A supplier to prosthetic clinics wants a below-knee prosthetic leg that a prosthetist can fit in one visit, without a plaster cast. Many wearers have a limb that shrinks over the first months and swells during the day, so they must be able to re-tighten the leg themselves, seated and without tools. They take it off at night, sit with the knee bent, and walk in rain and under the shower. It is worn under trousers and in an ordinary shoe, and should pass for a foot when barefoot.

The clinics stock parts of the common 30 mm modular system, and the leg must accept them. This is a middle-priced product: cost matters, but not ahead of safety. The first version is a right leg.

| Target | Value |
|---|---|
| Volume | 1,500 a year |
| Wearer | up to 118 kg |
| Strength | ISO 10328, condition II: 1,330 N, 3 million cycles; load line 120 mm ahead of the ankle joint, 105 mm ahead of the socket joint |
| Limb girth, lower third | 27 to 33 cm |
| End of limb above floor | 320 mm; clinic can shorten it by 50 mm |
| Mass, complete | at most 2.8 kg |
| Width at the socket | at most 175 mm |
| Alignment at ankle and socket | at least 6° each way, and free toe-out |
| Taking off | one finger, at most 20 N |
| Foot | 27 cm, for a shoe that lifts the heel 10 to 15 mm |
| Modular system | tube 30 mm outside; pyramid with 25 mm dome radius, head 17 mm across, flanks at 14°; socket plate with four M6 on a 36 mm square |
| Environment | outdoors, wet, fresh water |

# The design

**What a step does to the leg**

The forefoot load governs. At the ankle it gives 1,330 N × 0.12 m = 160 N m, and at the socket joint 1,330 × 0.105 = 140 N m. Swing asks little: the hanging leg pulls on the limb with about 25 N. The structure is therefore sized by bending, and the suspension by wear and ease of use.

**A socket that changes girth**

From 27 to 33 cm the radius changes by 60 / 2π = 9.5 mm. A rigid socket padded out with socks would put all of that into soft layers. I split the socket instead: a fixed cup below, and two side panels that close round the limb.

The panels are 3.5 mm unfilled nylon, so they can bend. Glass-filled stiffeners, 3 mm thick, back them where screws and buckles pull. A front stay with pegs ties the front edges together. Two polypropylene flaps bridge the gap behind. The side walls rise to 322 mm above the cup's underside but drop to about 200 mm at the back, which leaves room for the bent knee.

At the lower third the padding is 29 cm round inside, with the lower hook in its second notch. A 33 cm limb in a 3.5 mm liner measures 35.2 cm. Five more notches of 7.5 mm bring the socket to 32.8 cm. The foam must then yield 24 / 2π = 3.8 mm of its average 10 mm.

**Closing it by hand**

Hook-and-loop straps are cheaper. For an estimated 300 N of closing pull, at about 10 N/cm², a 25 mm strap needs 120 mm of overlap, and it clogs when worn wet. I use two cable loops, each from a toothed rack on the inner side to a lever on the outer side.

The cable's eye is 22 mm from the lever's pin and the fingertip about 95 mm, so the hand needs at most 300 × 22 / 95 = 70 N. Shut, the cable passes inside the pin, so its tension holds the lever down. A sprung catch must be pressed before the lever opens. The rack's teeth lean forward, so the pull draws the hook into its notch.

**Holding the limb in**

Suction would carry 25 N easily, but a split socket leaks. A toothed pin on a silicone liner drops into a lock in the cup. Its teeth, 2.5 mm apart, push a sprung pawl aside on the way in.

A button that is pushed inward is easy to find, but the pawl must move outward to let go. A rocking link with arms of 7.5 and 4.5 mm reverses the motion. The 3 mm push withdraws the pawl 1.8 mm, against an engagement of 0.9 mm. The button sits in a fingertip funnel at the front of the cup. A dished plate with grooves steers the pin into a steel bush.

**From the panels to the adapter**

The panels stand on the cup's rim. Ribs carry the moment inward to a well and four columns over the 36 mm screw square. Two screws share the lifting side: 140 / 0.036 / 2 = 1.9 kN each. Nylon creeps under a preload like that, so aluminium sleeve nuts reach down through the columns to the steel adapter plate. They are 0.2 mm shorter than the plastic, which is squeezed by that much before metal meets metal. The wall screws work the same way, with barrel nuts 0.3 mm shorter than the layers.

**Alignment and shank**

A one-piece moulded shank would be quicker to assemble, but could be neither aligned nor shortened. I take the modular pyramids at both ends. The dome's contact passes through its centre, so the set screws carry the moment. With a lever of 30 mm, the ankle's worst screw sees 160 / 0.030 = 5.3 kN.

The upper receiver is precipitation-hardened stainless steel, slim, with nearly 6 mm of thread for each M8 screw. The lower one is 7075 aluminium and thicker, with just over 10 mm. At full tilt one screw runs in by nearly 4 mm, which leaves about 5 and 6.5 mm. The upper one also clamps the tube, which sets toe-out.

Both pyramids and all set screws are of the upper receiver's stainless. Hardened 420 and zinc-coated screws would need rinsing and drying, and rust in a pyramid joint could bring the wearer down. The steel I take is dearer and softer, but it yields only above 1,000 MPa, and under 5.3 kN a screw's 5.5 mm tip bears with 5,300 / 24 = 220 MPa. Preload comes on top, and a tilted flank meets the tip's edge; both must be worked out.

The tube is 30 × 2 mm. Its section modulus is 1,155 mm³, so 160 N m gives 138 MPa, and the axial load adds 8. I choose 7075-T6, which yields at about 500 MPa against 275 for 6061; wet fatigue at the clamp's edge is still to be calculated. The limb's height fixes the tube's length at 116 mm.

**The foot**

A carbon leaf 44 mm wide and 8 mm thick would see about 240 MPa. It would survive, but each one is laid up separately, for a spring action nobody has asked for. I take a moulded beam of glass-filled nylon, which still needs thicker walls. The ankle block reaches forward over the beam to 47 mm ahead of the ankle. I place the load a little further out than the standard's line, at 131 mm, so the moment at the block's edge is 1,330 × 0.084 = 112 N m. The beam is 41 mm deep there, and its flanges carry about 18 MPa.

The block's reach also keeps the bolt's pull down to 112 / 0.047 = 2.4 kN. The M10 bolt clamps through a steel sleeve, so its preload outlasts the nylon's creep. A foam shell gives the shape of a foot and cushions the heel.

**Processes at 1,500 a year**

Injection moulds pay for the curved wall, lock body, buckles and keel, since machining those shapes would cost more each year than the tools. Screw, pin and drain holes in the wall are drilled afterwards, square to the surface, which saves slides. Pyramids, receivers, bush, pin and nuts are turned and milled from bar. The link is cut from hard strip. Screws, barrel nuts, dowels and grooved pins are bought, the set screws to order.

**Cables**

There is no wiring. The two closure cables are coated stainless rope, swaged into tubular hooks. Each snaps into a keyhole in the lever's cheeks, so the fitter can choose among three lengths.

**Assembly and service**

Keel, block, pyramid and sleeve are bolted together, then the shell is worked on toe first. The tube is bonded into the lower receiver and set on the foot; the clamp goes on top. Cup, stiffeners, panels, stay and front shell are screwed together. The lock is built separately and dropped in, the adapter is screwed on from below, and the button is fitted through its funnel. Racks, flaps, buckles and cables follow. The padding is taped in last and peels out for washing and to reach the nuts.

**Check against the brief**

- Volume: suits the chosen processes. Cost: not costed; to be priced before release.
- Wearer and strength: missed for now, and to be tested once the keel is changed. The keel has a local peak beside the washer, estimated at 40 to 50 MPa, and I would watch that spot first. Soaked glass-filled nylon has little or nothing to spare there over 3 million cycles, and a broken keel means a fall. The keel needs thicker walls round the washer's seat, sized on wet fatigue values before the test, and will weigh a little more. Cup, panels and the tube's bond have no stress sum yet and need one, as does every part for the standard's higher static loads.
- Girth: reached on paper, but how far the stiffeners can bend above the cup's screws, and how hard the foam then presses, isn't shown and needs a sum. A liner made for 27 cm would stretch 44% on a 33 cm limb (330 mm over 229). The clinics therefore stock it in four sizes, 229, 246, 263 and 280 mm round inside, each from its own mould but with the same cap and pin. The largest stretches 18% on a 33 cm limb (330 over 280), as the smallest does at 27 cm. The smallest is drawn.
- Limb height: met, 320 mm. The tube shows 116 − 22 − 19 = 75 mm between its sockets, so 50 mm can come off.
- Mass: estimated at 2.3 to 2.5 kg, and about 50 g more with the largest liner; to be weighed.
- Width: met as drawn, about 153 mm (131 of socket, 7 of rack, 15 of lever). In the upper rack's last notch even growth adds 6 × 7.5 / π = 14 mm, but panels that swing out from the front add more; that width has yet to be determined.
- Alignment: met. Each joint gives 7° in one direction at a time; with both directions used together, the boss's corner meets the pocket between 6° and 7°. Toe-out is free all round.
- Release: estimated at 15 N with the leg hanging; to be tested.
- Foot: met, 272 mm long. The 4.5° lean suits a heel lift of about 13 mm.
- Modular system: met, with a 30 mm tube, 25 mm dome radius, 17 mm head, 14° flanks and four M6 on a 36 mm square.
- Wet use: missed for now, and to be tested once the cup has one more drain. Most of the cup drains through its floor, but the well round the lock doesn't: the adapter plate closes the floor's middle hole, and the button's funnel starts 5.5 − 4.2 = 1.3 mm above the floor. Barefoot the leg leans back, and about 7 mm of water stays at the well's rear. The well needs a 2.5 mm hole through the floor, 28.5 mm behind the lock pin's axis, where it clears the plate's edge at 26 mm. In the rearmost bay between its ribs on each side the floor is at most 2 mm wide, too narrow for a drain, so a 2.5 mm hole leaves through the wall; its lower edge starts 4.1 mm above the cup's underside, just below the floor's 4.2 mm. The hollow of the foot shell has two low places, with a hump of nearly 7 mm between them, so two 5 mm holes go through the sole. The blind pocket under the lock pin doesn't drain, but it lies in the upper pyramid's stainless and can be tipped out at night. Hardened 420 stainless needs rinsing and drying, and the pawl can't be reached to dry. Only the lock's pin and pawl have it, for its hardness; this stays open until they get a hard steel that stands the wet, or the buyer agrees to the care. The pyramid joints' stainless is softer, so the screws' grip has to be tested, and whether their threads seize in the clamp or corrode the aluminium receiver.
- Sitting, fitting in one visit, tightening while seated, and wear in a shoe and under trousers: to be tested on wearers.
- Limb length has only one 10 mm step, the removable spacer. More needs a longer pin and a second spacer.

The model that follows still lacks the change to the keel and the well's drain, and no leg goes to a wearer before both are made, the missing strength sums are done, the pawl's steel is settled, and keel, joints and drains are tested.

design.py (build123d, millimetres) builds the pieces and their assembly, and ends with product, the parts list, where each made piece names the folder of its shop programs. Its other words: bodies: what moves as one, the first standing still; joins: how the copies of a body hold; joints: a tree, each at 0 in the pose drawn; after: joints that move first; holds_by: the pair that keeps a setting, or hand, or load; stops: copies that meet at the end of a range; loops: pins that close a linkage; springs: their two ends; cables: drawn only; order: each copy with the way it comes from, and how far; show: about six seconds of the product at work; stands: false if it is held, hung or bolted down; comes_out: pulls right out; along: threaded on before the wire is fixed; flexes: a piece that bends as the hinge; in_place: wound, tied or threaded where it sits; limbs: a latch, tab or flap that bends as part of its piece; carries: the load of its use; yearly: how many are made in a year; spec: the ratings, loads, sizes and flows of such a product; turn: leaves its place by turning; drives: what moves each axis. Part 1 of 3:

FILE: design.py
"""Adjustable below-knee prosthesis for a right leg: buckled socket, shuttle lock, two alignment pyramids, pylon and foot."""

import functools
import math
from bisect import bisect
from itertools import accumulate

from build123d import *


# ---- The leg. Toes toward -x, inner side toward -y; heights run along the pylon.
LEAN = 4.5  # the foot is built for a shoe heel, so barefoot the leg leans back
ANKLE_Z = 54  # centre of the lower pyramid's dome
CUP_Z = 246  # underside of the base cup; the socket's heights start here

# ---- Socket. Corner points of its outer form: height, front, rear
SOCKET = [(0, -47, 34, 45), (24, -61, 46, 55), (36, -67, 52, 57), (60, -70, 53, 58), (164, -82, 58, 65), (220, -87, 58, 68), (290, -94, 53, 68), (324, -89, 40, 59), (356, -78, 21, 50)]
WING, WING_RISE = 45, (205, 250)  # above the calf the rear half of the oval is so much longer: the wings run back beside the knee, and it can bend
WALL = 3.5  # cup, panels and front shell
LAP = 0.06  # between two layers that lie on each other
STIFFENER_T, FLAP_T, INSERT_T = 3, 2.2, 4.5
PADDING, PADDING_ENDS = 5.5, (120, 220)  # the insert is so much thicker low down, most over the shin
LINING = -WALL - LAP  # outer face of what lies just inside the panels
FLOOR_T = 4.2
WELL_D, WELL_T, WELL_TOP, WELL_LOW = 65, 3.5, 34, 16  # wall round the lock; it is low beside the side screws
COLUMN_D, COLUMN_TOP, TIE_T, TIE_TURN = 16.6, 21, 4.2, 14  # round each adapter screw, tied to the well and to the button's way
RIB_T, RIB_ANGLES, BUTTON_WAY = 3, (45, 64, 108, 120, 132, 144, 156), 13  # from the well to the cup's wall, counted from the back
DRAIN_D, DRAIN_R, DRAIN_ANGLES, TIE_DRAIN = 2.5, 39.5, (100, 114, 126, 138, 150, 162), (-27.5, 14)  # one between each two ribs but the rearmost pair
BAY_DRAIN = (130, 3.8)  # angle and height on the socket: there the floor is too narrow, and the drain leaves through the wall
GATE_FLAT = 1.6  # taken off the lowest tip of a plate, where its gate is cut
SEAM = 0.3  # half the gap between the panels' front edges

# Outlines on the socket are (angle from the front toward the inner side, height)
CUP_RIM = [(0, 81), (25, 76), (45, 64), (62, 49), (80, 43), (105, 42), (122, 42), (140, 42), (160, 42), (180, 42)]  # before the panels' seats are taken out of it
PANEL_TOP = [(0, 271.5), (12, 272.2), (22, 273.5), (30, 277.5), (37, 286), (45, 300), (54, 310), (67, 317), (88, 321), (107, 322.5), (120, 320), (127, 313), (131, 301), (132.5, 284), (133, 262), (133, 242), (133, 228), (132, 217), (131, 209), (136, 203), (150, 202), (163, 198)]
INNER_REAR, OUTER_REAR = 176, 168  # the panels' rear edges; the inner one lies under the tongues in every notch
PANEL_HEEL = [(148, 73), (139, 62), (136, 44)]  # behind the border
PANEL_FOOT = [(136, 44), (122, 40.5), (105, 36.5), (80, 36.5), (62, 42), (45, 57), (25, 69), (12, 72.5), (0, 74)]  # under the front shell
FRONT_BEAD = [(4, 199), (15, 198), (23, 195), (33, 187), (40, 173), (47, 152), (53, 127), (58, 100), (62, 75), (66, 58), (72, 49), (82, 45), (95, 44), (110, 44.5), (122, 45.5), (131, 46.5)]
REAR_BEAD = [(130, 38), (131, 55), (132, 75), (132, 101), (131, 129), (131, 158), (131, 178), (135, 191), (146, 194)]
FRONT_BEAD_SIZE, REAR_BEAD_SIZE = (7.5, 1.3), (9, 1.8)  # width at the root, height
BORDER_W, BORDER_H = 14, 1.5  # raised strip along each panel's front edge
FIELD_TOP = [(66, 166), (61, 194), (56, 221), (53, 247), (54, 261), (60, 270), (72, 276), (89, 279), (105, 280), (113, 275), (116, 263), (116, 245), (113, 230), (108, 220), (100, 209), (96, 194), (97, 170)]
INNER_FIELD = FIELD_TOP + [(100, 142), (106, 120), (112, 103), (110, 95), (98, 94), (87, 95), (82, 108), (77, 126), (72, 143)]
OUTER_FIELD = [(60, 200)] + FIELD_TOP[2:-2] + [(92, 192), (79, 189), (67, 191)]  # ends above the buckles
FIELD_BEVEL = 2.5
BADGE_AT, BADGE_SIZE, BADGE_H, BADGE_RIM = (87, 251), (55, 37), 1.2, 2
STIFFENER = [(104, 8), (94, 12), (89, 24), (83, 48), (73, 82), (62, 125), (54, 156), (50, 200), (46, 248), (50, 272), (67, 284), (90, 287), (110, 287), (120, 273), (121, 241), (117, 216)]
INNER_STIFFENER = STIFFENER + [(111, 190), (110, 150), (115, 118), (116.5, 88), (118, 48), (117.5, 24), (114, 12)]  # leaves the flap room to slide
OUTER_STIFFENER = STIFFENER + [(112, 190), (113, 150), (125, 116), (131, 88), (123, 48), (118, 24), (114, 12)]  # backs the lower buckle
STAY = [(0, 46), (11, 50), (16, 62), (16, 120), (14.5, 200), (11, 252), (8, 263), (0, 267)]
PEGS, PEG_D, PEG_HOLE = [(8.5, h) for h in range(101, 186, 28)], 6, 6.4  # on the stay, in each panel's front edge
SHELL_TOP = [(0, 196), (10, 195), (19, 191), (28, 184), (36, 171), (43, 151), (49, 126), (54, 99), (58, 74), (62, 57), (68, 46), (78, 41), (91, 40), (106, 40), (122, 41), (150, 41), (180, 41)]
SHELL_FOOT = [(0, 58), (15, 56), (31, 51), (44, 41), (56, 30), (66, 18), (78, 10), (92, 6), (105, 6), (113, 10), (117.5, 18), (120, 30), (123, 42), (129, 52), (140, 57), (160, 58), (180, 58)]
SHELL_BEVEL = 1.6
VENT_AT, VENT_SIZE, VENT_TURN = (71, 30), (9, 4.6), -33
OUTER_FLAP = [(215, 130), (215, 176), (211, 188), (198, 191), (180, 190), (160, 192), (143, 190), (137, 178), (138, 155), (145, 138), (160, 133), (184, 131), (192, 125), (184, 119), (162, 119), (147, 119), (142, 112), (146, 102), (150, 92), (153, 82), (165, 77), (190, 76), (209, 78), (215, 90)]  # behind the socket
INNER_FLAP = [(218, 130), (218, 182), (213, 196), (198, 197), (180, 194), (156, 197), (130, 196), (121, 186), (120, 160), (123, 130), (126, 106), (127, 90), (134, 79), (155, 74), (180, 72), (210, 76), (218, 90)]  # laps the inner panel in every notch
INSERT_TOP = [(0, 301), (10, 307), (21, 319), (34, 331), (52, 340), (73, 343), (93, 343), (111, 338), (123, 330), (129, 317), (131, 297), (132, 262), (136, 236), (147, 214), (170, 204)]
INSERT_REAR = [(170, 204), (172, 130), (171, 56)]
INSERT_FOOT = [(171, 56), (135, 52), (90, 50), (45, 50), (0, 50)]
INSERT_FLARE = (282, 304)  # between these heights the insert moves out onto the brim
KNEE_BULGE, KNEE_BULGE_AT = 4.5, (272, 292)  # over the panels' front edges it swells forward
RELIEF_PAD, PAD_T = [(0, 70), (14, 75), (22, 92), (20, 125), (11, 146), (0, 151)], 4  # over the end of the shin bone
PERFORATIONS = [(angle, h) for h in range(80, 260, 30) for angle in (54, 72, 90, 108, 126)]
PERFORATION_D = 4

# Screws through the socket's walls: (angle, height)
FRONT_SCREWS = [(0, 82), (0, 173)]
RACK_SCREWS = [(63, 156), (84, 86)]  # upper, lower
SIDE_SCREW = (104, 19)
FLAP_SCREWS = [(204, 96), (204, 126), (204, 159)]
CLEAR_M6, BARREL_HOLE = 6.6, 8
BARREL_D, FLANGE_D, FLANGE_T, KNURL_L = 7.8, 15, 1.8, 5  # flanged barrel nut M6; its knurl is pressed into the wall
BARREL_L, SHORT_BARREL_L = 9.7, 7.6  # 0.3 less than the layers' own thickness: the screw squeezes them so much, then seats on steel
WASHER_D, WASHER_T = 20, 3.8
CSK_D = 13.5  # countersink for ISO 10642 M6

# ---- Racks, hooks and cables. Places along a curved piece are (way round, height above its underside)
RACK_R, RACK_W, RACK_T, RACK_HEAD_D, RACK_HEAD_T = 78, 17, 2.5, 19, 3.4
FIRST_NOTCH, TOOTH_PITCH, TEETH, TOOTH_TOP = 15, 7.5, 7, 6.5
RACK_ROLL = [3, 5]  # upper, lower: each rack lines up with its cable
HOOK_NOTCH = [0, 1]
HOOK_D, HOOK_BORE, HOOK_W, HOOK_L, HOOK_BEND, HOOK_DIP = 3.2, 1.8, 26, 27, 5, 11
CABLE_D = 1.8

# ---- Buckles, on the outer side; the way round starts at the catch's spring and runs forward
BUCKLES = [(-86, 171), (-112, 92)]  # upper, lower: midway between each base's screws
BUCKLE_R, BUCKLE_ROLL = 75, -2.5
BASE_T, BASE_W, BASE_ENDS = 3, 25, (-52, 14)
BASE_SCREWS, BASE_PAD = (-33, -13), (11.5, 0.5)
LEVER_PIN, LEVER_PIN_D, LEVER_HOLE = (-43, 8.5), 3, 3.2
PIN_RIDGE = 0.04  # what stays proud of a grooved pin's ridges once it is driven in
LEVER_UNDER, LEVER_TOP, RIB_TOP, LEVER_TIP = 9, 12, 14.5, 48
LEVER_W, PADDLE_W, CHEEK_T, LUG_T = 25, 30, 3, 3.5
CABLE_EYE, EYE_D = (-23, 6.6), 2.2
EYE_SLOT, EYE_THROAT = 15, 1.5  # the way in runs forward and so many degrees down; the cable's coat snaps through the throat
LEVER_OPEN = 133  # its heel then meets the base
WINDOW_X, WINDOW_W = (-8.5, 8), 12
CATCH_PIN, CATCH_PIN_D, CATCH_W, CATCH_PAD_END, CATCH_TOP, CATCH_OPEN = (9, 5.4), 2, 8, -4.5, 16.3, 24
NOSE_GAP, NOSE_L, NOSE_SLOPE = 0.6, 1.6, 38  # the gap lies between the shut lever and the catch's nose
CATCH_SPRING_D, CATCH_SPRING_WIRE, CATCH_SPRING_SEATS = 5.5, 0.6, (1.5, 12.8)

# ---- Shuttle lock, in the socket's heights
LOCK_D, LOCK_FOOT, LOCK_TOP, DISH_TOP, DISH_HOLE = 64, 6, 28, 45, 14
DISH_CONE = [(DISH_HOLE / 2, 34), (29, DISH_TOP)]
DISH_T, GROOVE_D, GROOVE_DEPTH = 3.4, 6, 0.8
BOLT_SQUARE = 36  # four-hole socket adapter, M6
NUT_D, NUT_HOLE, NUT_HEAD_D, NUT_AF, NUT_HEAD_T = 10, 10.4, 18, 12, 3.5
NUT_SEAT, NUT_SQUEEZE, NUT_PLAIN = 24.3, 0.2, 11  # the nut's sleeve is so much shorter than the plastic, and has no thread so far up
DISH_SCREWS = [(0, 24), (24, 0), (0, -24)]
BUSH_D, BUSH_BORE, BUSH_FLANGE, BUSH_MOUTH = 13, 7.2, (17, 2), 2.5
BUTTON_Z, LINK_ARMS, LINK_X, LINK_T, LINK_PIN_D, LINK_HOLE = 11.5, (7.5, 4.5), -33, 1.5, 2, 2.1
LINK_Z, PAWL_Z = BUTTON_Z + LINK_ARMS[0], BUTTON_Z + sum(LINK_ARMS)
LOBE_D = (4, 6)  # the link's ends, in the stem and in the pawl
ROD_D, ROD_BORE, PAWL_TIP_D, PAWL_HOLE, SLOT_W, SPINE_W = 6, 6.3, 4.4, 4.8, 2.6, 11
STROKE = 3  # of the button
PAWL_STROKE = STROKE * LINK_ARMS[1] / LINK_ARMS[0]  # the pawl catches 0.9 deep, and the link has 0.3 of play
STEM_ENDS, PAWL_END, STUD_L, STUD_RELIEF = (-39.4, -25), -38.5, 6, 1.3
NOSE_X = STEM_ENDS[0] + STROKE
SPRING_SEAT, LOCK_SPRING_D, LOCK_SPRING_WIRE = -10, 5.5, 0.6
BUTTON_D, BUTTON_L, BUTTON_SLOT = 11, 13, 1.2
BUTTON_SCOOP = [(8.8, 9.5), (18, 24)]  # radius, and way out from the funnel's foot
PIN_D, PIN_ROOT, PIN_PITCH, PIN_TEETH = 7, 5, 2.5, 10
PIN_L, PIN_THREAD_L, PIN_RELIEF, PIN_COLLAR, PIN_AF = 50.8, 13, 2.65, 4, 11  # the 63.5 pin goes with two spacers
SPACER_T, SPACER_SKIRT = 10, (4, 8)
LINER_Z, LINER_L, LINER_SLANT, LINER_R, LINER_T, CUSHION = 44.55, 273, 20, (40, 45), (3.5, 2.3), 9  # radius and wall: low, high
COVER_T, COVER_L = 0.5, 250
CAP_D, CAP_BOSS_D, CAP_H, CAP_ANCHORS = 46, 16, 20, (6, 16, 6)  # anchor holes: how many, on what radius, how wide

# ---- Pyramids and receivers of the 30 mm modular system; heights from the dome's centre
DOME_R, ALIGN = 25, 7
PYRAMID_ROOT, PYRAMID_TOP, PYRAMID_W, PYRAMID_D, FLANK, ROOT_R = 23.8, 34, 17, 20, 14, 2
PLATE_BACK, PLATE_T, PLATE_W, PLATE_CORNER = 10, 5, 52, 6
PIN_ROOM = (8, 7)  # diameter and depth for the lock pin's tip
RIM_Z, POCKET_W, POCKET_R, POCKET_Z, THROAT_D = 18.8, 25.6, 7, 36, 22
SET_SCREW_Z = 29.5  # where the M8 set screws meet the flanks
TUBE_D, TUBE_WALL, TUBE_CHAMFER = 30, 2, 0.5
CLAMP_OUTSIDE = [(16.8, RIM_Z), (19.5, 31.5), (19.5, 34), (15.8, 39), (15.8, 43.5), (17.3, 45)]
COLLAR_D, CLAMP_END, CLAMP_SHOULDER = 35, 66, 47
LUG_X, LUG_W, PINCH_X, PINCH_Z, SLIT_W, SAW_D = 24.5, 14, 20, 57, 1.5, 40
RECEIVER_OUTSIDE = [(22, RIM_Z), (23.5, 26), (23.5, 28), (20.5, 36), (19.5, 41.5), (18.5, 43), (18.5, 60), (17.5, 61)]
RECEIVER_SHOULDER, SCALLOP_R = 39, 18
SOCKET_PIVOT_Z = CUP_Z + PLATE_BACK
PYLON_Z = ANKLE_Z + RECEIVER_SHOULDER
PYLON_L = SOCKET_PIVOT_Z - CLAMP_SHOULDER - PYLON_Z

# ---- Foot, size 27. Rows of the shell as it stands on the floor: x, inner and outer side, sole, top, fullness above and below.
# Heel and ball are flattened at z = 0.
FOOT = [(-195, -30, -24, 11, 15, 2.2, 2.2), (-193.5, -36, -18, 5, 19, 2.4, 2.4), (-188, -41, -14, 1, 20.5, 2.6, 2.6), (-174, -42, -13, -0.5, 22.5, 2.6, 2.8), (-162, -42, -6, -1, 24, 2.4, 3), (-150, -43, 30, -1.5, 25.5, 2.3, 3.2), (-138, -45, 44, -2, 28, 2.3, 3.2), (-122, -46, 45, -2, 32.5, 2.3, 3.2), (-102, -44, 44, -1.5, 46, 2.1, 3.2), (-80, -41, 42, 1, 62.5, 2.1, 3), (-60, -37, 40, 4, 77, 2.4, 2.8), (-35, -34, 37, 6, 96, 2.8, 2.5), (0, -33, 35, 5, 112, 3, 2.4), (28, -35, 35, 0, 112, 2.9, 2.5), (46, -34, 34, -2.5, 100, 2.6, 2.8), (58, -28, 28, -2, 76, 2.3, 2.6), (68, -21, 21, 0.5, 48, 2.1, 2.2), (76, -11, 11, 5, 32, 2, 2), (77, -1, 1, 12, 14, 2, 2)]
FOOT_WIDEST = 13  # height of the widest line
TOES = [(-190, -6, 18, 24), (-183, 9, 16, 24), (-174, 22, 15, 23), (-163, 33, 15, 21)]  # the four small ones: tip, middle, width, height
TOE_L = 62
NAIL_AT, NAIL_SIZE, NAIL_SLOPE = (-185, -27.5, 20), (17, 17), 10
FOOT_RIM_Z = 68  # along the pylon
OPENING_X, OPENING_W = (-54, 51), 51
HEEL_BED, TOE_BED, TOE_ROOM_SLOPE, ANKLE_ROOM_LEAN = 14, 7, 32, 30
HEEL_LEDGE, SHELL_PLAY = 5.5, 0.2  # the shell's ledge over the keel's spur, and its play round the keel
ARCH_ROOM = [(-62, 10), (-41, 12), (-12, 26.5), (-12, 40), (-62, 20)]  # under the keel's arch
SHELL_DRAINS, SHELL_DRAIN_D = (-85, -13), 5  # through the sole, one from each low place of the hollow
BLOCK_Z, BLOCK_SIZE, BLOCK_EDGE = (51, 69.5), (68, 48), 4
TONGUE_X, TONGUE_W, TONGUE_Z, TONGUE_COVE = -47, 40, 61.5, 2  # under the shell's rim the block reaches forward over the keel, and halves the bolt's pull
FOOT_PYRAMID_BASE, FOOT_PYRAMID_FLANGE, FOOT_PYRAMID_D, FOOT_HUB_D = 2, 12, 39, 20
BOLT_HOLE, BOLT_SEAT_Z, SLEEVE_D, SLEEVE_SQUEEZE = 10.5, 28.5, 16, 0.15
DOWELS = [(-14.5, 54), (21, 43)]  # x and lower end: into the pyramid, into the keel
KEEL_W, KEEL_PAD, KEEL_WALL, KEEL_WEB, KEEL_TIP = 44, 32, 4.4, 3.5, 5
KEEL_END_BAYS, KEEL_END_WALL = (-119, 19), 2.8  # beyond these the bays have thinner walls
KEEL_TOE, KEEL_BALL, KEEL_ARCH, KEEL_HEEL = -144, -102, (-42, 14), (20, 55)  # along the floor
KEEL_RIBS = [((-95, 1), (-98, 25), 3), ((-70, 5), (-77, 35), 3), ((-45, 10), (-56, 45), 3), ((-34.5, 50), (-16, 30), 3), ((17.8, 27), (21.5, 51), 3)]  # ends and thickness; the fourth runs from the block's edge to the washer


# ---------------------------------------------------------------- the socket's form


def sin(angle):
    return math.sin(math.radians(angle))


def cos(angle):
    return math.cos(math.radians(angle))


def tan(angle):
    return math.tan(math.radians(angle))


@functools.cache
def smoothed(*rows):
    """Rows of sizes, with the corners between them rounded off."""
    for _ in range(5):
        rows = [rows[0], *(tuple(u + (v - u) * t for u, v in zip(a, b)) for a, b in zip(rows, rows[1:]) for t in (0.25, 0.75)), rows[-1]]
    return rows


def between(rows, marks, mark):
    """The row at mark, where each row has its own in marks."""
    k = min(max(bisect(marks, mark), 1), len(rows) - 1)
    t = (mark - marks[k - 1]) / (marks[k] - marks[k - 1])
    return [u + (v - u) * t for u, v in zip(rows[k - 1], rows[k])]


def eased(value, start, end):
    """Rises smoothly from 0 at start to 1 at end."""
    t = min(max((value - start) / (end - start), 0), 1)
    return t * t * (3 - 2 * t)


def socket_row(h):
    rows = smoothed(*SOCKET)
    return between(rows, [row[0] for row in rows], h)[1:]


def socket_oval(h, off=0):
    """Centre and half axes of the ellipse at height h that stands off the socket's outer face by off."""
    grow = [off * math.hypot(1, (v - u) / 10) for u, v in zip(socket_row(h - 5), socket_row(h + 5))]
    front, rear, side = (size + way * by for size, way, by in zip(socket_row(h), (-1, 1, 1), grow))
    return (front + rear) / 2, (rear - front) / 2, side


def wing(h, behind):
    return WING * eased(h, *WING_RISE) * behind


def on_socket(angle, h, off=0):
    centre, a, b = socket_oval(h, off)
    radius = 1 / math.hypot(cos(angle) / (a + wing(h, cos(angle) < 0)), sin(angle) / b)
    return Vector(centre - radius * cos(angle), -radius * sin(angle), h)


def seat(angle, h):
    """A plane that touches the socket there: z outward, y upward."""
    along = (on_socket(angle + 1, h) - on_socket(angle - 1, h)).normalized()
    return Plane(on_socket(angle, h), x_dir=along, z_dir=along.cross(on_socket(angle, h + 3) - on_socket(angle, h - 3)))


@functools.cache
def socket_body(off=0, flare=0, padding=0):
    """The socket as a solid, larger all round by off, by flare more above the stiffeners, and by padding less low down."""
    sections = []
    for h in range(-10, 361, 10):
        pad = padding * (1 - eased(h, *PADDING_ENDS))
        centre, a, b = socket_oval(h, off + flare * eased(h, *INSERT_FLARE) - pad)
        bulge = KNEE_BULGE * eased(h, *KNEE_BULGE_AT) if flare else 0
        points = [Vector(centre + pad / 2 + (a + wing(h, cos(turn) > 0)) * cos(turn) - bulge * (abs(turn - 180) < 24), b * sin(turn), h) for turn in range(0, 360, 24)]
        sections.append(Wire([Edge.make_spline(points, periodic=True, parameters=list(range(16)))]))
    return Solid.make_loft(sections)


def curve(points, steps_of, closed=False):
    """A spline through points, paced like the outline steps_of (a degree there is about 1.1 mm)."""
    ring = steps_of + steps_of[:1] if closed else steps_of
    steps = (math.hypot(((b[0] - a[0] + 180) % 360 - 180) * 1.1, b[1] - a[1]) for a, b in zip(ring, ring[1:]))
    return Edge.make_spline(points, periodic=closed, parameters=[0, *accumulate(steps)])


def trim(runs, facing, off=0):
    """A tapered prism that cuts an outline out of the socket's wall, seen from the angle facing.
    One run is a closed outline; several start and end at the front edge."""
    spots = [on_socket(*spot, off) for run in runs for spot in run]
    middle = sum(spots, Vector()) / len(spots)
    view = Plane((socket_oval(middle.Z)[0], 0, middle.Z), x_dir=(sin(facing), -cos(facing), 0), z_dir=(-cos(facing), -sin(facing), 0))
    across = view.to_local_coords(middle).X

    def carried(point, depth):
        u, v, w = view.to_local_coords(point)
        return view.from_local_coords((across + (u - across) * (depth + 70) / (w + 70), v * (depth + 500) / (w + 500), depth))

    ends = []
    for depth in (-5, 100):
        edges = [curve([carried(on_socket(*spot, off), depth) for spot in run], run, len(runs) == 1) for run in runs]
        if len(runs) > 1:
            first, last = edges[0] @ 0, edges[-1] @ 1
            corners = [last, last - (25, 0, 0), first - (25, 0, 0), first]
            edges += [Edge.make_line(a, b) for a, b in zip(corners, corners[1:])]
        ends.append(Wire(edges))
    return Solid.make_loft(ends, ruled=True)


def gate_height(outline):
    return min(h for _, h in outline) + GATE_FLAT


def plate_trim(outline, facing, off):
    return trim([outline], facing, off) - slab((-200, 200), (-200, 200), (-100, gate_height(outline)))


def widened(outline, by):
    """A closed outline moved sideways within the socket's wall; to the left of its way if by is positive."""
    moved = []
    for before, spot, after in zip(outline[-1:] + outline, outline, outline[1:] + outline[:1]):
        way = sum((Vector(((b[0] - a[0] + 180) % 360 - 180) * 1.1, b[1] - a[1]).normalized() for a, b in ((before, spot), (spot, after))), Vector()).normalized()
        moved.append((spot[0] - by * way.Y / 1.1, spot[1] + by * way.X))
    return moved


def ruled(loops):
    """A solid of straight bands from loop to loop; the first and the last loop are flat."""
    bands = [Face.make_surface_from_curves(a, b) for a, b in zip(loops, loops[1:])]
    solid = Solid(Shell([Face(Wire([loops[0]])), *bands, Face(Wire([loops[-1]]))]))
    return solid if solid.volume > 0 else Solid.cast(solid.wrapped.Complemented())


def both_sides(half):
    """An outline from the front to the back, and its mirror image."""
    return half + [(-angle, h) for angle, h in half[-2:0:-1]]


def above(half, bevel=0):
    """All that lies above a line round the socket; bevel breaks the front shell's outer edge."""
    line = both_sides(half)
    line = line[len(half) - 1 :] + line[: len(half) - 1]
    levels = [(-12, 0), (WALL - bevel, 0), (WALL + 1, -bevel - 1), (WALL + 6, -bevel - 1)] if bevel else [(-12, 0), (WALL + 6, 0)]
    rings = [[on_socket(*spot, off) for spot in widened(line, by)] for off, by in levels]
    far = [Vector(-12 - 150 * cos(angle), -150 * sin(angle), h) for angle, h in widened(line, levels[-1][1])]
    core = [Vector(-6 - 20 * cos(angle), -20 * sin(angle), half[-1][1]) for angle, _ in line]
    return ruled([curve(ring, line, True) for ring in (core, *rings, far, [Vector(p.X, p.Y, 400) for p in far])])


def field(outline):
    """The bevelled window of a panel."""
    rings = [[on_socket(*spot, off) for spot in widened(outline, FIELD_BEVEL * off / WALL)] for off in (-WALL - 1, 1)]
    ends = [[Vector(p.X, y, p.Z) for p in ring] for ring, y in zip(rings, (-20, -90))]
    return ruled([curve(ring, outline, True) for ring in (ends[0], *rings, ends[1])])


def bead(line, width, height):
    """A round border that runs along a panel, and fades out at its ends."""
    path, sections = curve([Vector(spot) for spot in line], line), []
    for k in range(41):
        (angle, h, _), way = path @ (k / 40), path % (k / 40)
        place = seat(angle, h)
        across = (place.y_dir * way.X * 1.1 - place.x_dir * way.Y).normalized()
        sunk = (height + 0.3) * max(1 - min(k, 40 - k) / 3, 0) ** 2
        left, top, right = (place.origin + across * u + place.z_dir * (v - sunk * (v > 0)) for u, v in ((-width / 2, -0.8), (0, height), (width / 2, -0.8)))
        sections.append(Wire([Edge.make_spline([left, top, right]), Edge.make_line(right, left)]))
    return Solid.make_loft(sections)


def wall_hole(place, d):
    """A hole through the socket's wall, square to it."""
    return Solid.make_cylinder(d / 2, 24, place.offset(-14))


def slab(x, y, z):
    """A block between two values on each axis."""
    return Solid.make_box(x[1] - x[0], y[1] - y[0], z[1] - z[0], Plane((x[0], y[0], z[0])))


def inner_half():
    return slab((-150, 120), (-120, -SEAM), (-20, 380))


def depth_of(place, off, radius=0):
    """Where a flat disc on the axis of place comes to rest on the layer off, from inside if it has a radius."""
    heights = []
    for k in range(8 if radius else 1):
        start = place.from_local_coords((radius * cos(45 * k), radius * sin(45 * k), 0))
        hits = socket_body(off).find_intersection_points(Axis(start, place.z_dir))
        heights.append(min((place.to_local_coords(point).Z for point, _ in hits), key=abs))
    return min(heights)


def curled(way, height, radius):
    """A place on a piece that is curved to the socket."""
    angle = math.degrees(way / radius)
    return (radius + height) * sin(angle), (radius + height) * cos(angle) - radius


def buckle_place(k):
    """Where buckle k lies on the socket: x forward, y up, z outward, with the origin at its catch."""
    turn = -math.degrees(sum(BASE_SCREWS) / 2 / BUCKLE_R)
    return seat(*BUCKLES[k]).location * Pos(0, 0, LAP) * Rot(0, 0, BUCKLE_ROLL) * Pos(0, 0, -BUCKLE_R) * Rot(0, turn, 0) * Pos(0, 0, BUCKLE_R)


def base_seats():
    return [Plane(Pos(0, 0, -BUCKLE_R) * Rot(0, math.degrees(way / BUCKLE_R), 0) * Pos(0, 0, BUCKLE_R)) for way in BASE_SCREWS]


def buckle_seats():
    return [Plane(buckle_place(k) * place.location) for k in range(2) for place in base_seats()]


def side_seat(side):
    """side: 1 is the inner side, -1 the outer."""
    return seat(side * SIDE_SCREW[0], SIDE_SCREW[1])


def panel_seats(side):
    """The screws that hold a panel on its stiffener."""
    return [seat(*spot) for spot in RACK_SCREWS] if side > 0 else buckle_seats()


def flap_seats():
    return [seat(*spot) for spot in FLAP_SCREWS]


def front_seats():
    return [seat(*spot) for spot in FRONT_SCREWS]


def peg_seats(side):
    return [Plane(on_socket(side * angle, h), z_dir=(-1, 0, 0)) for angle, h in PEGS]


def bolt_places():
    return [(x * BOLT_SQUARE / 2, y * BOLT_SQUARE / 2) for x in (-1, 1) for y in (-1, 1)]


def handed(shape, side):
    return shape if side > 0 else shape.mirror(Plane.XZ)


# ---------------------------------------------------------------- socket


@functools.cache
def cup_outside():
    with BuildPart() as cup:
        add(socket_body())
        add(slab((-100, 100), (-100, 100), (0, 90)), mode=Mode.INTERSECT)
        fillet(cup.faces().sort_by(Axis.Z)[0].edges(), 3)
    return cup.part


def cup_ribs():
    """Ribs carry the moment of each step from the wall to a well round the lock, and four columns in the well stand on the adapter's plate."""
    inner, outer, height = WELL_D / 2, WELL_D / 2 + WELL_T, WELL_TOP - 2
    draft, opening = height * tan(0.6), RIB_ANGLES[0]
    with BuildPart(mode=Mode.PRIVATE) as rib:
        with BuildSketch(Plane.XY.offset(2)):
            Rectangle(80, RIB_T, align=(Align.MIN, Align.CENTER))
        extrude(amount=height, taper=0.6)
    with BuildPart() as ribs:
        add(turned([(0, 2), (outer, 2), (outer - draft, WELL_TOP), (0, WELL_TOP)]))
        for side in (1, -1):
            add([Rot(0, 0, side * angle) * rib.part for angle in RIB_ANGLES])
            add(Pos(0, side * (BUTTON_WAY + RIB_T) / 2, 0) * Rot(0, 0, 180) * rib.part)
        add(turned([(0, 2), (inner - 0.8, 2), (inner - 0.7, FLOOR_T + 0.2), (inner, FLOOR_T + 2.5), (inner + draft, WELL_TOP), (0, WELL_TOP)]), mode=Mode.SUBTRACT)
        with BuildSketch(Plane.XY.offset(2)):
            Rectangle(90, BUTTON_WAY, align=(Align.MAX, Align.CENTER))
            with Locations(((RIB_T / 2 - 0.1) / sin(opening), 0)):
                Polygon((0, 0), (60, -60 * tan(opening)), (60, 60 * tan(opening)), align=None)
        extrude(amount=height, taper=-0.6, mode=Mode.SUBTRACT)
        with BuildSketch(Plane.XZ):
            Polygon((-5, WELL_LOW), (11, WELL_LOW), (13, WELL_TOP + 1), (-11, WELL_TOP + 1), align=None)
        extrude(amount=outer + 1, both=True, mode=Mode.SUBTRACT)
        with BuildSketch(Plane.XY.offset(2)):
            with Locations(*bolt_places()):
                Circle(COLUMN_D / 2 + 0.2)
        extrude(amount=COLUMN_TOP - 2, taper=0.6)
        for side in (1, -1):
            with BuildSketch(Plane.XY.offset(2)):
                with Locations(Location((-inner - 1, side * (BUTTON_WAY + TIE_T) / 2), side * TIE_TURN)):
                    Rectangle(inner - BOLT_SQUARE / 2 - 1, TIE_T, align=(Align.MIN, Align.CENTER))
            extrude(amount=COLUMN_TOP - 2.2, taper=0.7)
    return ribs.part


@functools.cache
def cup_room():
    """The inside of the cup, with the button's boss and the ribs standing in it."""
    with BuildPart() as room:
        add(socket_body(-WALL))
        add(slab((-100, 100), (-100, 100), (FLOOR_T, 95)), mode=Mode.INTERSECT)
        with BuildSketch(Plane((-46.3, 0, 0), x_dir=(0, 1, 0), z_dir=(cos(1), 0, sin(1)))):
            with Locations((0, BUTTON_Z)):
                Rectangle(BUTTON_WAY + RIB_T, 22)
        extrude(amount=20, dir=(-1, 0, -0.02), mode=Mode.SUBTRACT)
        add(cup_ribs(), mode=Mode.SUBTRACT)
    return room.part


def button_funnel():
    """The hole in the cup's front, wide enough for a fingertip; its mouth flares into a scoop under the cup's shoulder."""
    return Plane((-45.5, 0, BUTTON_Z), z_dir=(-1, 0, 0)) * turned([(0, 0), (BUTTON_D / 2 + 0.5, 0), *BUTTON_SCOOP, (0, BUTTON_SCOOP[-1][1])])


def floor_holes():
    spots = [(0, 0, BUSH_D + 0.3), *((TIE_DRAIN[0], side * TIE_DRAIN[1], DRAIN_D) for side in (1, -1)), *((DRAIN_R * cos(angle), side * DRAIN_R * sin(angle), DRAIN_D) for angle in DRAIN_ANGLES for side in (1, -1))]
    columns = [Solid.make_cone(NUT_HOLE / 2, NUT_HOLE / 2 + 0.22, COLUMN_TOP + 2, Plane((x, y, -1))) for x, y in bolt_places()]
    return columns + [Solid.make_cylinder(d / 2, FLOOR_T + 2, Plane((x, y, -1))) for x, y, d in spots]


def panel_outline(rear):
    """The rear edge is bevelled, so the tongues ride up on it as the buckles shut."""
    return [PANEL_TOP, [PANEL_TOP[-1], (rear - 1, 183), (rear, 140), (rear - 1, 100), (rear - 7, 82), *PANEL_HEEL], PANEL_FOOT]


@functools.cache
def over_cup():
    """All that lies above the cup. The panels stand on its rim, which takes the weight and the forward moment of a step."""
    seats = Pos(0, 0, -0.03) * trim(panel_outline(OUTER_REAR), 90) & slab((-150, 120), (-120, 0), (0, 90))
    return above(CUP_RIM).fuse(seats, handed(seats, -1))


def make_base_cup():
    with BuildPart() as cup:
        add(cup_outside())
        add([cup_room(), over_cup()], mode=Mode.SUBTRACT)
        add([button_funnel(), *floor_holes()], mode=Mode.SUBTRACT)
        add([Solid.make_cylinder(DRAIN_D / 2, WALL + 4, seat(side * BAY_DRAIN[0], BAY_DRAIN[1]).offset(-WALL - 0.8)) for side in (1, -1)], mode=Mode.SUBTRACT)
        add([wall_hole(side_seat(side), BARREL_HOLE) for side in (1, -1)], mode=Mode.SUBTRACT)
    return cup.part


def vent(side):
    """The small oval hole in each leg of the front shell."""
    with BuildPart() as pin:
        with BuildSketch(Plane(on_socket(*VENT_AT, WALL) + (0, 7, 0), x_dir=(1, 0, 0), z_dir=(0, -1, 0))):
            SlotOverall(*VENT_SIZE, rotation=VENT_TURN)
        extrude(amount=60, taper=-0.6)
    return handed(pin.part, side)


def make_front_shell():
    with BuildPart() as shell:
        add(socket_body(LAP + WALL))
        add(above(SHELL_FOOT), mode=Mode.INTERSECT)
        add(above(SHELL_TOP, SHELL_BEVEL), mode=Mode.SUBTRACT)
        add(socket_body(LAP), mode=Mode.SUBTRACT)
        add([vent(1), vent(-1)], mode=Mode.SUBTRACT)
        add([wall_hole(place, BARREL_HOLE) for place in (*front_seats(), side_seat(1), side_seat(-1))], mode=Mode.SUBTRACT)
    return shell.part


@functools.cache
def panel_skin(side):
    """The inner half of the socket, with the panel's raised borders on it."""
    with BuildPart() as border:
        with BuildSketch(Plane.YZ.offset(-110)):
            Polygon((5, SHELL_TOP[0][1] + 2), (5, 290), (-BORDER_W + 4, 290), (-BORDER_W, SHELL_TOP[0][1] + 2), align=None)
        extrude(amount=50, dir=(1, 0, 0))
        add(socket_body(BORDER_H), mode=Mode.INTERSECT)
    with BuildPart() as skin:
        add(socket_body())
        add(bead(FRONT_BEAD, *FRONT_BEAD_SIZE))
        add(bead(REAR_BEAD if side > 0 else REAR_BEAD[4:], *REAR_BEAD_SIZE))
        add(border.part)
        add(inner_half(), mode=Mode.INTERSECT)
    return skin.part


def panel_trim(side):
    """The panel's outline, notched for the front screws."""
    return trim(panel_outline(INNER_REAR if side > 0 else OUTER_REAR), 90).cut(*(wall_hole(place, BARREL_HOLE) for place in front_seats()))


def panel(side):
    with BuildPart() as part:
        add(panel_skin(side))
        add(panel_trim(side), mode=Mode.INTERSECT)
        add(socket_body(-WALL), mode=Mode.SUBTRACT)
        add(field(INNER_FIELD if side > 0 else OUTER_FIELD), mode=Mode.SUBTRACT)
        if side < 0:
            mirror(about=Plane.XZ, mode=Mode.REPLACE)
        add([wall_hole(place, BARREL_HOLE) for place in panel_seats(side) + (flap_seats() if side < 0 else [])], mode=Mode.SUBTRACT)
        add([wall_hole(place, PEG_HOLE) for place in peg_seats(side)], mode=Mode.SUBTRACT)
    return part.part


def make_inner_panel():
    return panel(1)


def make_outer_panel():
    return panel(-1)


@functools.cache
def stiffener_skin():
    """The layer under the panel, with the badge's oval rim raised on it."""
    with BuildPart() as badge:
        with BuildSketch(Plane(on_socket(*BADGE_AT) + (0, 25, 0), x_dir=(1, 0, 0), z_dir=(0, -1, 0))):
            Ellipse(BADGE_SIZE[0] / 2, BADGE_SIZE[1] / 2, rotation=2)
            Ellipse(BADGE_SIZE[0] / 2 - BADGE_RIM, BADGE_SIZE[1] / 2 - BADGE_RIM, rotation=2, mode=Mode.SUBTRACT)
        extrude(amount=40)
        add(socket_body(LINING + BADGE_H), mode=Mode.INTERSECT)
    return socket_body(LINING).fuse(badge.part)


def stiffener(side):
    with BuildPart() as part:
        add(stiffener_skin())
        add(plate_trim(INNER_STIFFENER if side > 0 else OUTER_STIFFENER, 90, LINING), mode=Mode.INTERSECT)
        add(socket_body(LINING - STIFFENER_T), mode=Mode.SUBTRACT)
        if side < 0:
            mirror(about=Plane.XZ, mode=Mode.REPLACE)
        add([wall_hole(place, BARREL_HOLE) for place in (*panel_seats(side), side_seat(side))], mode=Mode.SUBTRACT)
    return part.part


def make_inner_stiffener():
    return stiffener(1)


def make_outer_stiffener():
    return stiffener(-1)


def patch(outline, facing, outer, thickness, seats=(), padding=0):
    """A plain curved plate within one layer of the wall."""
    with BuildPart() as part:
        add(socket_body(outer, 0, padding))
        for place in seats:
            add(wall_hole(place, BARREL_HOLE), mode=Mode.SUBTRACT)
        add(socket_body(outer - thickness, 0, padding), mode=Mode.SUBTRACT)
        add(plate_trim(outline, facing, outer), mode=Mode.INTERSECT)
    return part.part


def pegs():
    with BuildPart() as part:
        with BuildSketch(*(place.offset(-WALL - STIFFENER_T / 2) for side in (1, -1) for place in peg_seats(side))):
            Circle(PEG_D / 2)
        extrude(amount=WALL + 0.5, taper=0.6)
    return part.solids()


def make_front_stay():
    """Backs the seam between the panels; its pegs tie them together against the cables' pull."""
    with BuildPart() as stay:
        add(patch(both_sides(STAY), 0, LINING, STIFFENER_T, front_seats()))
        add(pegs())
    return stay.part


def make_outer_flap():
    """Two tongues, one under each cable, that slide over the inner panel."""
    return patch(OUTER_FLAP, 180, LAP + FLAP_T, FLAP_T, flap_seats())


def make_inner_flap():
    """Keeps the calf out of the gap between the panels."""
    return patch(INNER_FLAP, 180, LINING, FLAP_T, flap_seats())


def insert_layers():
    outer = LINING - STIFFENER_T - LAP
    return socket_body(outer, STIFFENER_T - 0.2), socket_body(outer - INSERT_T, STIFFENER_T - 0.2, PADDING)


def insert_trim():
    holes = [Solid.make_cylinder(PERFORATION_D / 2, 30, Plane(on_socket(*spot) + (0, 25, 0), z_dir=(0, -1, 0))) for spot in PERFORATIONS]
    return trim([INSERT_TOP, INSERT_REAR, INSERT_FOOT], 90, LINING).cut(*holes)


def insert(side):
    outer, inner = insert_layers()
    with BuildPart() as part:
        add(outer)
        add(insert_trim(), mode=Mode.INTERSECT)
        add(inner, mode=Mode.SUBTRACT)
        add(slab((-150, 120), (-120, -LAP), (0, 380)), mode=Mode.INTERSECT)
        if side < 0:
            mirror(about=Plane.XZ, mode=Mode.REPLACE)
    return part.part


def pad_face():
    return LINING - STIFFENER_T - LAP - INSERT_T


def make_relief_pad():
    return patch(both_sides(RELIEF_PAD), 0, pad_face(), PAD_T, padding=PADDING)


def make_inner_insert():
    return insert(1)


def make_outer_insert():
    return insert(-1)


# ---------------------------------------------------------------- racks, hooks and buckles


def band(ends, under, top, radius):
    """The side view of a plate that is curved to the socket."""
    middle = sum(ends) / 2
    with BuildSketch() as sketch:
        with BuildLine():
            low = ThreePointArc(*(curled(way, under, radius) for way in (ends[0], middle, ends[1])))
            high = ThreePointArc(*(curled(way, top, radius) for way in (ends[0], middle, ends[1])))
            Line(low @ 0, high @ 0)
            Line(low @ 1, high @ 1)
        make_face()
    return sketch.sketch


RACK_END = FIRST_NOTCH + (TEETH - 1) * TOOTH_PITCH + 5.5


def rack_side(draft):
    """Each tooth leans toward the head, so the cable pulls the hook down into its notch; draft comes off all round."""
    teeth = [(FIRST_NOTCH - 5 + draft, TOOTH_TOP - 1), (FIRST_NOTCH - 4 - draft, TOOTH_TOP - 1)]
    for k in range(TEETH):
        notch = FIRST_NOTCH + k * TOOTH_PITCH
        teeth += [(notch - 1.8 - draft / 2, RACK_T), (notch + 1.9 + 1.3 * draft, RACK_T), (notch + 0.85 + 1.3 * draft, TOOTH_TOP), (notch + 2.5 - draft / 2, TOOTH_TOP)]
    front, rear = -RACK_HEAD_D / 2 - 0.5, RACK_END - draft
    with BuildLine() as side:
        under = ThreePointArc(*(curled(way, draft, RACK_R) for way in (front, 0, rear)))
        Polyline(under @ 0, (front, RACK_HEAD_T - draft), (FIRST_NOTCH - 7.5 + draft / 2, RACK_HEAD_T - draft), *(curled(way, height - draft, RACK_R) for way, height in teeth), curled(rear, RACK_T - 0.2 - draft, RACK_R), under @ 1)
    return side.wire()


@functools.cache
def rack_blank():
    with BuildPart() as rack:
        add(Solid.make_loft([Plane.XZ.offset(y) * rack_side(draft) for y, draft in ((-10, 0.1), (0, 0), (10, 0.1))], ruled=True))
        with BuildSketch(Plane.XY.offset(-40)):
            Circle(RACK_HEAD_D / 2)
            Rectangle(80, RACK_W, align=(Align.MIN, Align.CENTER))
        extrude(amount=50, mode=Mode.INTERSECT)
    return rack.part


def make_rack():
    with BuildPart() as rack:
        add(rack_blank())
        Cylinder(BARREL_HOLE / 2, 12, mode=Mode.SUBTRACT)
    return rack.part


def make_hook():
    """A U of hard-drawn tube; the cable's ends are swaged into its legs. Its bar lies on the y axis."""
    with BuildPart() as hook:
        with BuildLine() as path:
            FilletPolyline((HOOK_L, -HOOK_W / 2), (0, -HOOK_W / 2), (0, HOOK_W / 2), (HOOK_L, HOOK_W / 2), radius=HOOK_BEND)
        with BuildSketch(Plane((HOOK_L, -HOOK_W / 2, 0), z_dir=(1, 0, 0))):
            Circle(HOOK_D / 2)
            Circle(HOOK_BORE / 2, mode=Mode.SUBTRACT)
        sweep(path=path.line)
    return hook.part


def rack_place(k):
    return seat(*RACK_SCREWS[k]).location * Pos(0, 0, 0.08) * Rot(0, 0, RACK_ROLL[k])


def hook_place(k):
    notch = FIRST_NOTCH + HOOK_NOTCH[k] * TOOTH_PITCH - 0.1
    x, z = curled(notch, RACK_T + HOOK_D / 2, RACK_R)
    return rack_place(k) * Pos(x, 0, z) * Rot(0, math.degrees(notch / RACK_R) + HOOK_DIP, 0)


def on_buckle(way, height):
    return curled(way, height, BUCKLE_R)


def across(spot, d, length=40):
    """A round hole across a buckle."""
    return Solid.make_cylinder(d / 2, length, Plane((spot[0], -length / 2, spot[1]), z_dir=(0, 1, 0)))


def tapered(width, z, x=(-80, 70)):
    """A wedge that is width wide at height z, and narrows upward by the draft."""
    half = [(width / 2 + (z - level) * tan(1), level) for level in (-30, 25)]
    outline = [(x[0], y, level) for y, level in half] + [(x[0], -y, level) for y, level in half[::-1]]
    return Solid.extrude(Face(Wire.make_polygon(outline)), (x[1] - x[0], 0, 0))


def lugs(pin, radius, root, outside, thickness=None):
    """Two eyes that stand on the buckle's base, or with no thickness one."""
    with BuildPart() as pair:
        with BuildSketch(Plane.XZ):
            with BuildLine():
                start, end = (Vector(pin) + Vector(way * radius * cos(6), radius * sin(6)) for way in (-1, 1))
                ThreePointArc(start, Vector(pin) + (0, radius), end)
                Polyline(start, on_buckle(root[0], 1), on_buckle(sum(root) / 2, 1), on_buckle(root[1], 1), end)
            make_face()
        extrude(amount=15, both=True)
        add(tapered(outside, pin[1]), mode=Mode.INTERSECT)
        if thickness:
            add(tapered(outside - 2 * thickness, -pin[1]).mirror(Plane.XY), mode=Mode.SUBTRACT)
    return pair.part


@functools.cache
def base_blank():
    with BuildPart() as base:
        with BuildSketch(Plane.XZ):
            add(band((BASE_ENDS[0] - 4, BASE_ENDS[1] + 4), 0, BASE_T, BUCKLE_R))
        extrude(amount=15, both=True)
        with BuildSketch(Plane.XY.offset(-25)):
            rear, front = (on_buckle(way, BASE_T)[0] for way in BASE_ENDS)
            with Locations(((rear + front) / 2, 0)):
                RectangleRounded(front - rear + 0.6, BASE_W + 0.6, 3)
        extrude(amount=35, taper=1, mode=Mode.INTERSECT)
        for widths in ((LEVER_W - 2 * CHEEK_T - 0.5, LUG_T), (LUG_T,)):
            add(lugs(on_buckle(*LEVER_PIN), 3.6, (BASE_ENDS[0] - 1, BASE_SCREWS[0] - 6), *widths))
        with Locations(*(place.offset(BASE_T + BASE_PAD[1]) for place in base_seats())):
            Cone(BASE_PAD[0] / 2 + 0.9, BASE_PAD[0] / 2, 1.4, align=(Align.CENTER, Align.CENTER, Align.MAX))
        add(lugs(CATCH_PIN, 2.6, (5.4, 12.5), CATCH_W + 6.5, 3))
        with Locations((0, 0, CATCH_SPRING_SEATS[0])):
            Cylinder(CATCH_SPRING_D / 2 + 0.2, 2, align=(Align.CENTER, Align.CENTER, Align.MIN), mode=Mode.SUBTRACT)
    return base.part


def make_buckle_base():
    with BuildPart() as base:
        add(base_blank())
        add([across(on_buckle(*LEVER_PIN), LEVER_PIN_D), across(CATCH_PIN, CATCH_PIN_D)], mode=Mode.SUBTRACT)
        add([wall_hole(place, BARREL_HOLE) for place in base_seats()], mode=Mode.SUBTRACT)
    return base.part


CHEEK_END, PLATE_START = -11, LEVER_PIN[0] + 6


def lever_underside():
    """The lever's lower edge from its heel to its tip: on the base, and up to the paddle."""
    pin = Vector(on_buckle(*LEVER_PIN))
    with BuildLine() as line:
        heel = ThreePointArc(pin + (-5.2, 0), pin + (-5.2 * cos(45), -5.2 * sin(45)), pin + (0, -5.2))
        ramp = Line(heel @ 1, on_buckle(LEVER_PIN[0] + 7, BASE_T + 0.02))
        sole = ThreePointArc(ramp @ 1, on_buckle(CABLE_EYE[0], BASE_T + 0.02), on_buckle(CHEEK_END, BASE_T + 0.02))
        Line(sole @ 1, on_buckle(8, LEVER_UNDER))
        ThreePointArc(*(on_buckle(way, LEVER_UNDER) for way in (8, 30, LEVER_TIP + 3)))
    return line.wire()


def cable_eye():
    """A keyhole through both cheeks. From open to shut the cable pulls away from its throat; by hand it snaps out, for one of another length."""
    with BuildPart() as eye:
        with BuildSketch(Plane.XZ):
            with Locations(Location(on_buckle(*CABLE_EYE), -EYE_SLOT)):
                Circle(EYE_D / 2)
                Polygon((0, -EYE_THROAT / 2), (1.5, -EYE_THROAT / 2), (12, -EYE_D / 2 - 0.5), (12, EYE_D / 2 + 0.5), (1.5, EYE_THROAT / 2), (0, EYE_THROAT / 2), align=None)
        extrude(amount=40, both=True)
    return eye.part


def lever_channel():
    """The room between the lever's cheeks, and the window for the catch."""
    with BuildPart() as room:
        with BuildSketch(Plane.XZ):
            add(band((-62, 9), -6, LEVER_UNDER, BUCKLE_R))
            x, z = on_buckle(PLATE_START, LEVER_UNDER)
            Polygon((x + 0.3, z - 8), (x - 0.6, z + 12), (-72, z + 12), (-72, -28), (-52, -28), align=None)
        extrude(amount=15, both=True)
        add(tapered(LEVER_W - 2 * CHEEK_T, on_buckle(*LEVER_PIN)[1]), mode=Mode.INTERSECT)
        with BuildSketch(Plane.XZ):
            Polygon((WINDOW_X[0] - 0.2, 5), (WINDOW_X[1] + 3, 5), (WINDOW_X[1], 10.8), (WINDOW_X[1], 14), (WINDOW_X[0], 14), align=None)
        extrude(amount=WINDOW_W / 2, both=True)
    return room.part


def lever_side():
    """The lever's side view. Its heel leans 5 degrees, as the mould's halves shut there between the cheeks."""
    under, pin = lever_underside(), Vector(on_buckle(*LEVER_PIN))
    with BuildSketch() as side:
        with BuildLine():
            add(under.edges())
            Polyline(pin + (-5.2, 0), pin + (-4.8, 4.6), on_buckle(-38, RIB_TOP))
            rib = ThreePointArc(*(on_buckle(way, RIB_TOP) for way in (-38, -30, -22)))
            Line(rib @ 1, on_buckle(-9, LEVER_TOP))
            top = ThreePointArc(*(on_buckle(way, LEVER_TOP) for way in (-9, 20, LEVER_TIP + 3)))
            Line(top @ 1, on_buckle(LEVER_TIP + 3, LEVER_UNDER))
        make_face()
    return side.sketch


@functools.cache
def lever_blank():
    pin = Vector(on_buckle(*LEVER_PIN))
    with BuildPart() as lever:
        with BuildSketch(Plane.XZ):
            add(lever_side())
        extrude(amount=20, both=True)
        tip, level = on_buckle(LEVER_TIP, LEVER_UNDER)
        with BuildSketch(Plane.XY.offset(-25)) as plan:
            rear, wide = LEVER_W / 2 + (25 + pin.Y) * tan(1), PADDLE_W / 2 + (25 + level) * tan(1)
            Polygon((-60, -rear), (8, -rear), (26, -wide), (tip, -wide), (tip, wide), (26, wide), (8, rear), (-60, rear), align=None)
            fillet(plan.vertices().group_by(Axis.X)[-1], 8)
            fillet([v for v in plan.vertices() if 0 < v.X < 30], 40)
        extrude(amount=45, taper=1, mode=Mode.INTERSECT)
        add(lever_channel(), mode=Mode.SUBTRACT)
        with BuildSketch(*(Plane.XZ.offset(y) for y in (-7, 0, 7))):
            add(band((-46, -9), LEVER_TOP + 0.05, 20, BUCKLE_R))
        extrude(amount=2.2, both=True, mode=Mode.SUBTRACT)
        add(cable_eye(), mode=Mode.SUBTRACT)
    return lever.part


def make_buckle_lever():
    """Shut, the cable passes inside the pin and holds the lever down."""
    with BuildPart() as lever:
        add(lever_blank())
        add(across(on_buckle(*LEVER_PIN), LEVER_HOLE), mode=Mode.SUBTRACT)
    return lever.part

def make_safety_catch():
    """Pressing the pad swings the nose off the lever. As the lever shuts, its window's edge lands on the nose's slope and pushes it aside."""
    x, z = CATCH_PIN
    edge, pad = WINDOW_X[1], CATCH_SPRING_SEATS[1]
    nose, toe = math.sqrt((BUCKLE_R + LEVER_TOP) ** 2 - edge**2) - BUCKLE_R + NOSE_GAP, on_buckle(12.8, BASE_T + 0.02)
    heel = Vector(CATCH_PIN) + (Vector(on_buckle(4.6, BASE_T + 0.02)) - Vector(CATCH_PIN)).rotate(Axis.Z, -CATCH_OPEN)
    crest = edge + NOSE_L - (CATCH_TOP - nose - 0.5) / tan(NOSE_SLOPE)
    with BuildPart() as catch:
        with BuildSketch(Plane.XZ):
            Polygon((CATCH_PAD_END, pad), (3.4, pad), (heel.X, heel.Y), (x - 1, z - 2.2), (x + 1.5, z - 2.4), toe, (toe[0] + 0.5, toe[1] + 1), (x + 2.2, z + 0.9), (x + 0.9, z + 2.2), (edge - 0.3, z + 3), (edge - 0.3, nose), (edge + NOSE_L, nose), (edge + NOSE_L, nose + 0.5), (crest, CATCH_TOP), (CATCH_PAD_END + 0.8, CATCH_TOP), (CATCH_PAD_END, CATCH_TOP - 0.8), align=None)
            with Locations(CATCH_PIN):
                Circle(CATCH_PIN_D / 2 + 0.1, mode=Mode.SUBTRACT)
        extrude(amount=CATCH_W / 2, both=True, taper=0.5)
        with Locations((0, 0, pad - 0.7)):
            Cylinder(CATCH_SPRING_D / 2 - CATCH_SPRING_WIRE - 0.5, 2)
    return catch.part


def coil(outer, wire, length):
    with BuildPart() as spring:
        with BuildSketch():
            Circle(outer / 2)
            Circle(outer / 2 - wire, mode=Mode.SUBTRACT)
        extrude(amount=length)
    return spring.part


def make_catch_spring():
    return coil(CATCH_SPRING_D, CATCH_SPRING_WIRE, CATCH_SPRING_SEATS[1] - CATCH_SPRING_SEATS[0])


def turned(outline):
    """A round piece about z, from its half section as (radius, z)."""
    with BuildPart() as piece:
        with BuildSketch(Plane.XZ):
            with BuildLine():
                Polyline(*outline, close=True)
            make_face()
        revolve(axis=Axis.Z)
    return piece.part


WASHER_OUTSIDE = [(WASHER_D / 2, 0), (WASHER_D / 2, 1.2), (WASHER_D / 2 - 0.6, 1.8), (8.4, 1.8), (7.4, WASHER_T)]
WASHER_INSIDE = [(CSK_D / 2, WASHER_T), (CLEAR_M6 / 2, WASHER_T - (CSK_D - CLEAR_M6) / 2), (CLEAR_M6 / 2, 0)]


def make_cup_washer():
    return turned(WASHER_OUTSIDE + WASHER_INSIDE)


# ---------------------------------------------------------------- shuttle lock and liner

LOW = (Align.CENTER, Align.CENTER, Align.MIN)
HIGH = (Align.CENTER, Align.CENTER, Align.MAX)


def along_x(x, z, d):
    """A round bore in the lock's middle plane."""
    return Solid.make_cylinder(d / 2, x[1] - x[0], Plane((x[0], 0, z), z_dir=(1, 0, 0)))


def lock_keyhole():
    """The guides of stem and pawl, joined by the slot in which the link rocks."""
    guides = [along_x((-60, SPRING_SEAT), BUTTON_Z, ROD_BORE), along_x((-60, -5), PAWL_Z, ROD_BORE)]
    return slab((-60, SPRING_SEAT), (-SLOT_W / 2, SLOT_W / 2), (BUTTON_Z, PAWL_Z)).fuse(*guides)


def link_mouth():
    return slab((NOSE_X - 1, LINK_X + 4.5), (-SLOT_W / 2, SLOT_W / 2), (PAWL_Z - 1, LOCK_TOP + 1))


@functools.cache
def lock_body_solid():
    """A deck with a rim and seven bosses, which stands on the cup's columns; a hub and a spine hang between them."""
    rim, depth = LOCK_TOP - COLUMN_TOP, LOCK_TOP - LOCK_FOOT
    with BuildPart() as body:
        with Locations((0, 0, LOCK_TOP)):
            Cylinder(LOCK_D / 2 + 2, rim, align=HIGH)
        with BuildSketch(Plane.XY.offset(COLUMN_TOP)):
            Circle(LOCK_D / 2 - 2.8)
        extrude(amount=rim - 3, taper=0.6, mode=Mode.SUBTRACT)
        with BuildSketch(Plane.XY.offset(LOCK_TOP)):
            with Locations(*DISH_SCREWS):
                Circle(5.8)
            with Locations(*bolt_places()):
                Circle(NUT_HEAD_D / 2 + 2)
        extrude(amount=-rim, taper=1)
        with Locations((0, 0, LOCK_TOP)):
            Cone(LOCK_D / 2 - rim * tan(1.5), LOCK_D / 2, rim, align=HIGH, mode=Mode.INTERSECT)
            Cone(BUSH_D / 2 + 3.5 - depth * tan(1), BUSH_D / 2 + 3.5, depth, align=HIGH)
        with BuildSketch(Plane.XY.offset(LOCK_TOP)):
            with Locations((NOSE_X, 0)):
                Rectangle(-NOSE_X - 7, SPINE_W, align=(Align.MIN, Align.CENTER))
        extrude(amount=-depth, taper=0.6)
    return body.part


def nut_places():
    """x points away from the lock's axis."""
    return [Location((x, y, 0), math.degrees(math.atan2(y, x))) for x, y in bolt_places()]


def lock_pockets():
    """What is cored from above: the pockets that keep the nuts from turning, open toward the well, and the holes for the screws."""
    with BuildPart() as pockets:
        with BuildSketch(Plane.XY.offset(NUT_SEAT)):
            with Locations(*(place * Pos(-NUT_AF / 2 - 0.2, 0) for place in nut_places())):
                RectangleRounded(NUT_AF + 4, NUT_HEAD_D + 0.4, 2, align=(Align.MIN, Align.CENTER))
        extrude(amount=LOCK_TOP - NUT_SEAT + 1, taper=-4)
        with Locations(*((x, y, COLUMN_TOP - 0.5) for x, y in DISH_SCREWS)):
            Cylinder(1.65, 9, align=LOW)
    return pockets.part


def lock_bores():
    """What is cored from below."""
    with BuildPart() as bores:
        with Locations(*((x, y, COLUMN_TOP - 1) for x, y in bolt_places())):
            Cone(NUT_HOLE / 2 + 0.05, NUT_HOLE / 2, NUT_SEAT - COLUMN_TOP + 1, align=LOW)
        with Locations((0, 0, LOCK_FOOT - 1)):
            Cone(BUSH_D / 2 + 0.3, BUSH_D / 2 + 0.05, LOCK_TOP - LOCK_FOOT + 1, align=LOW)
    return bores.part


def make_lock_body():
    """The guides have 0.3 of play; rods and link go in with waterproof grease."""
    with BuildPart() as body:
        add(lock_body_solid())
        for room in (lock_pockets(), lock_bores(), lock_keyhole(), link_mouth()):
            add(room, mode=Mode.SUBTRACT)
        add(across((LINK_X, LINK_Z), LINK_PIN_D, SPINE_W + 1), mode=Mode.SUBTRACT)
    return body.part


NUT_TOP = NUT_SEAT + NUT_HEAD_T
NUT_OUTSIDE = [(NUT_D / 2 - 0.3, NUT_SQUEEZE), (NUT_D / 2, NUT_SQUEEZE + 0.3), (NUT_D / 2, NUT_SEAT), (NUT_HEAD_D / 2, NUT_SEAT), (NUT_HEAD_D / 2, NUT_TOP)]
NUT_BORE = 6.4
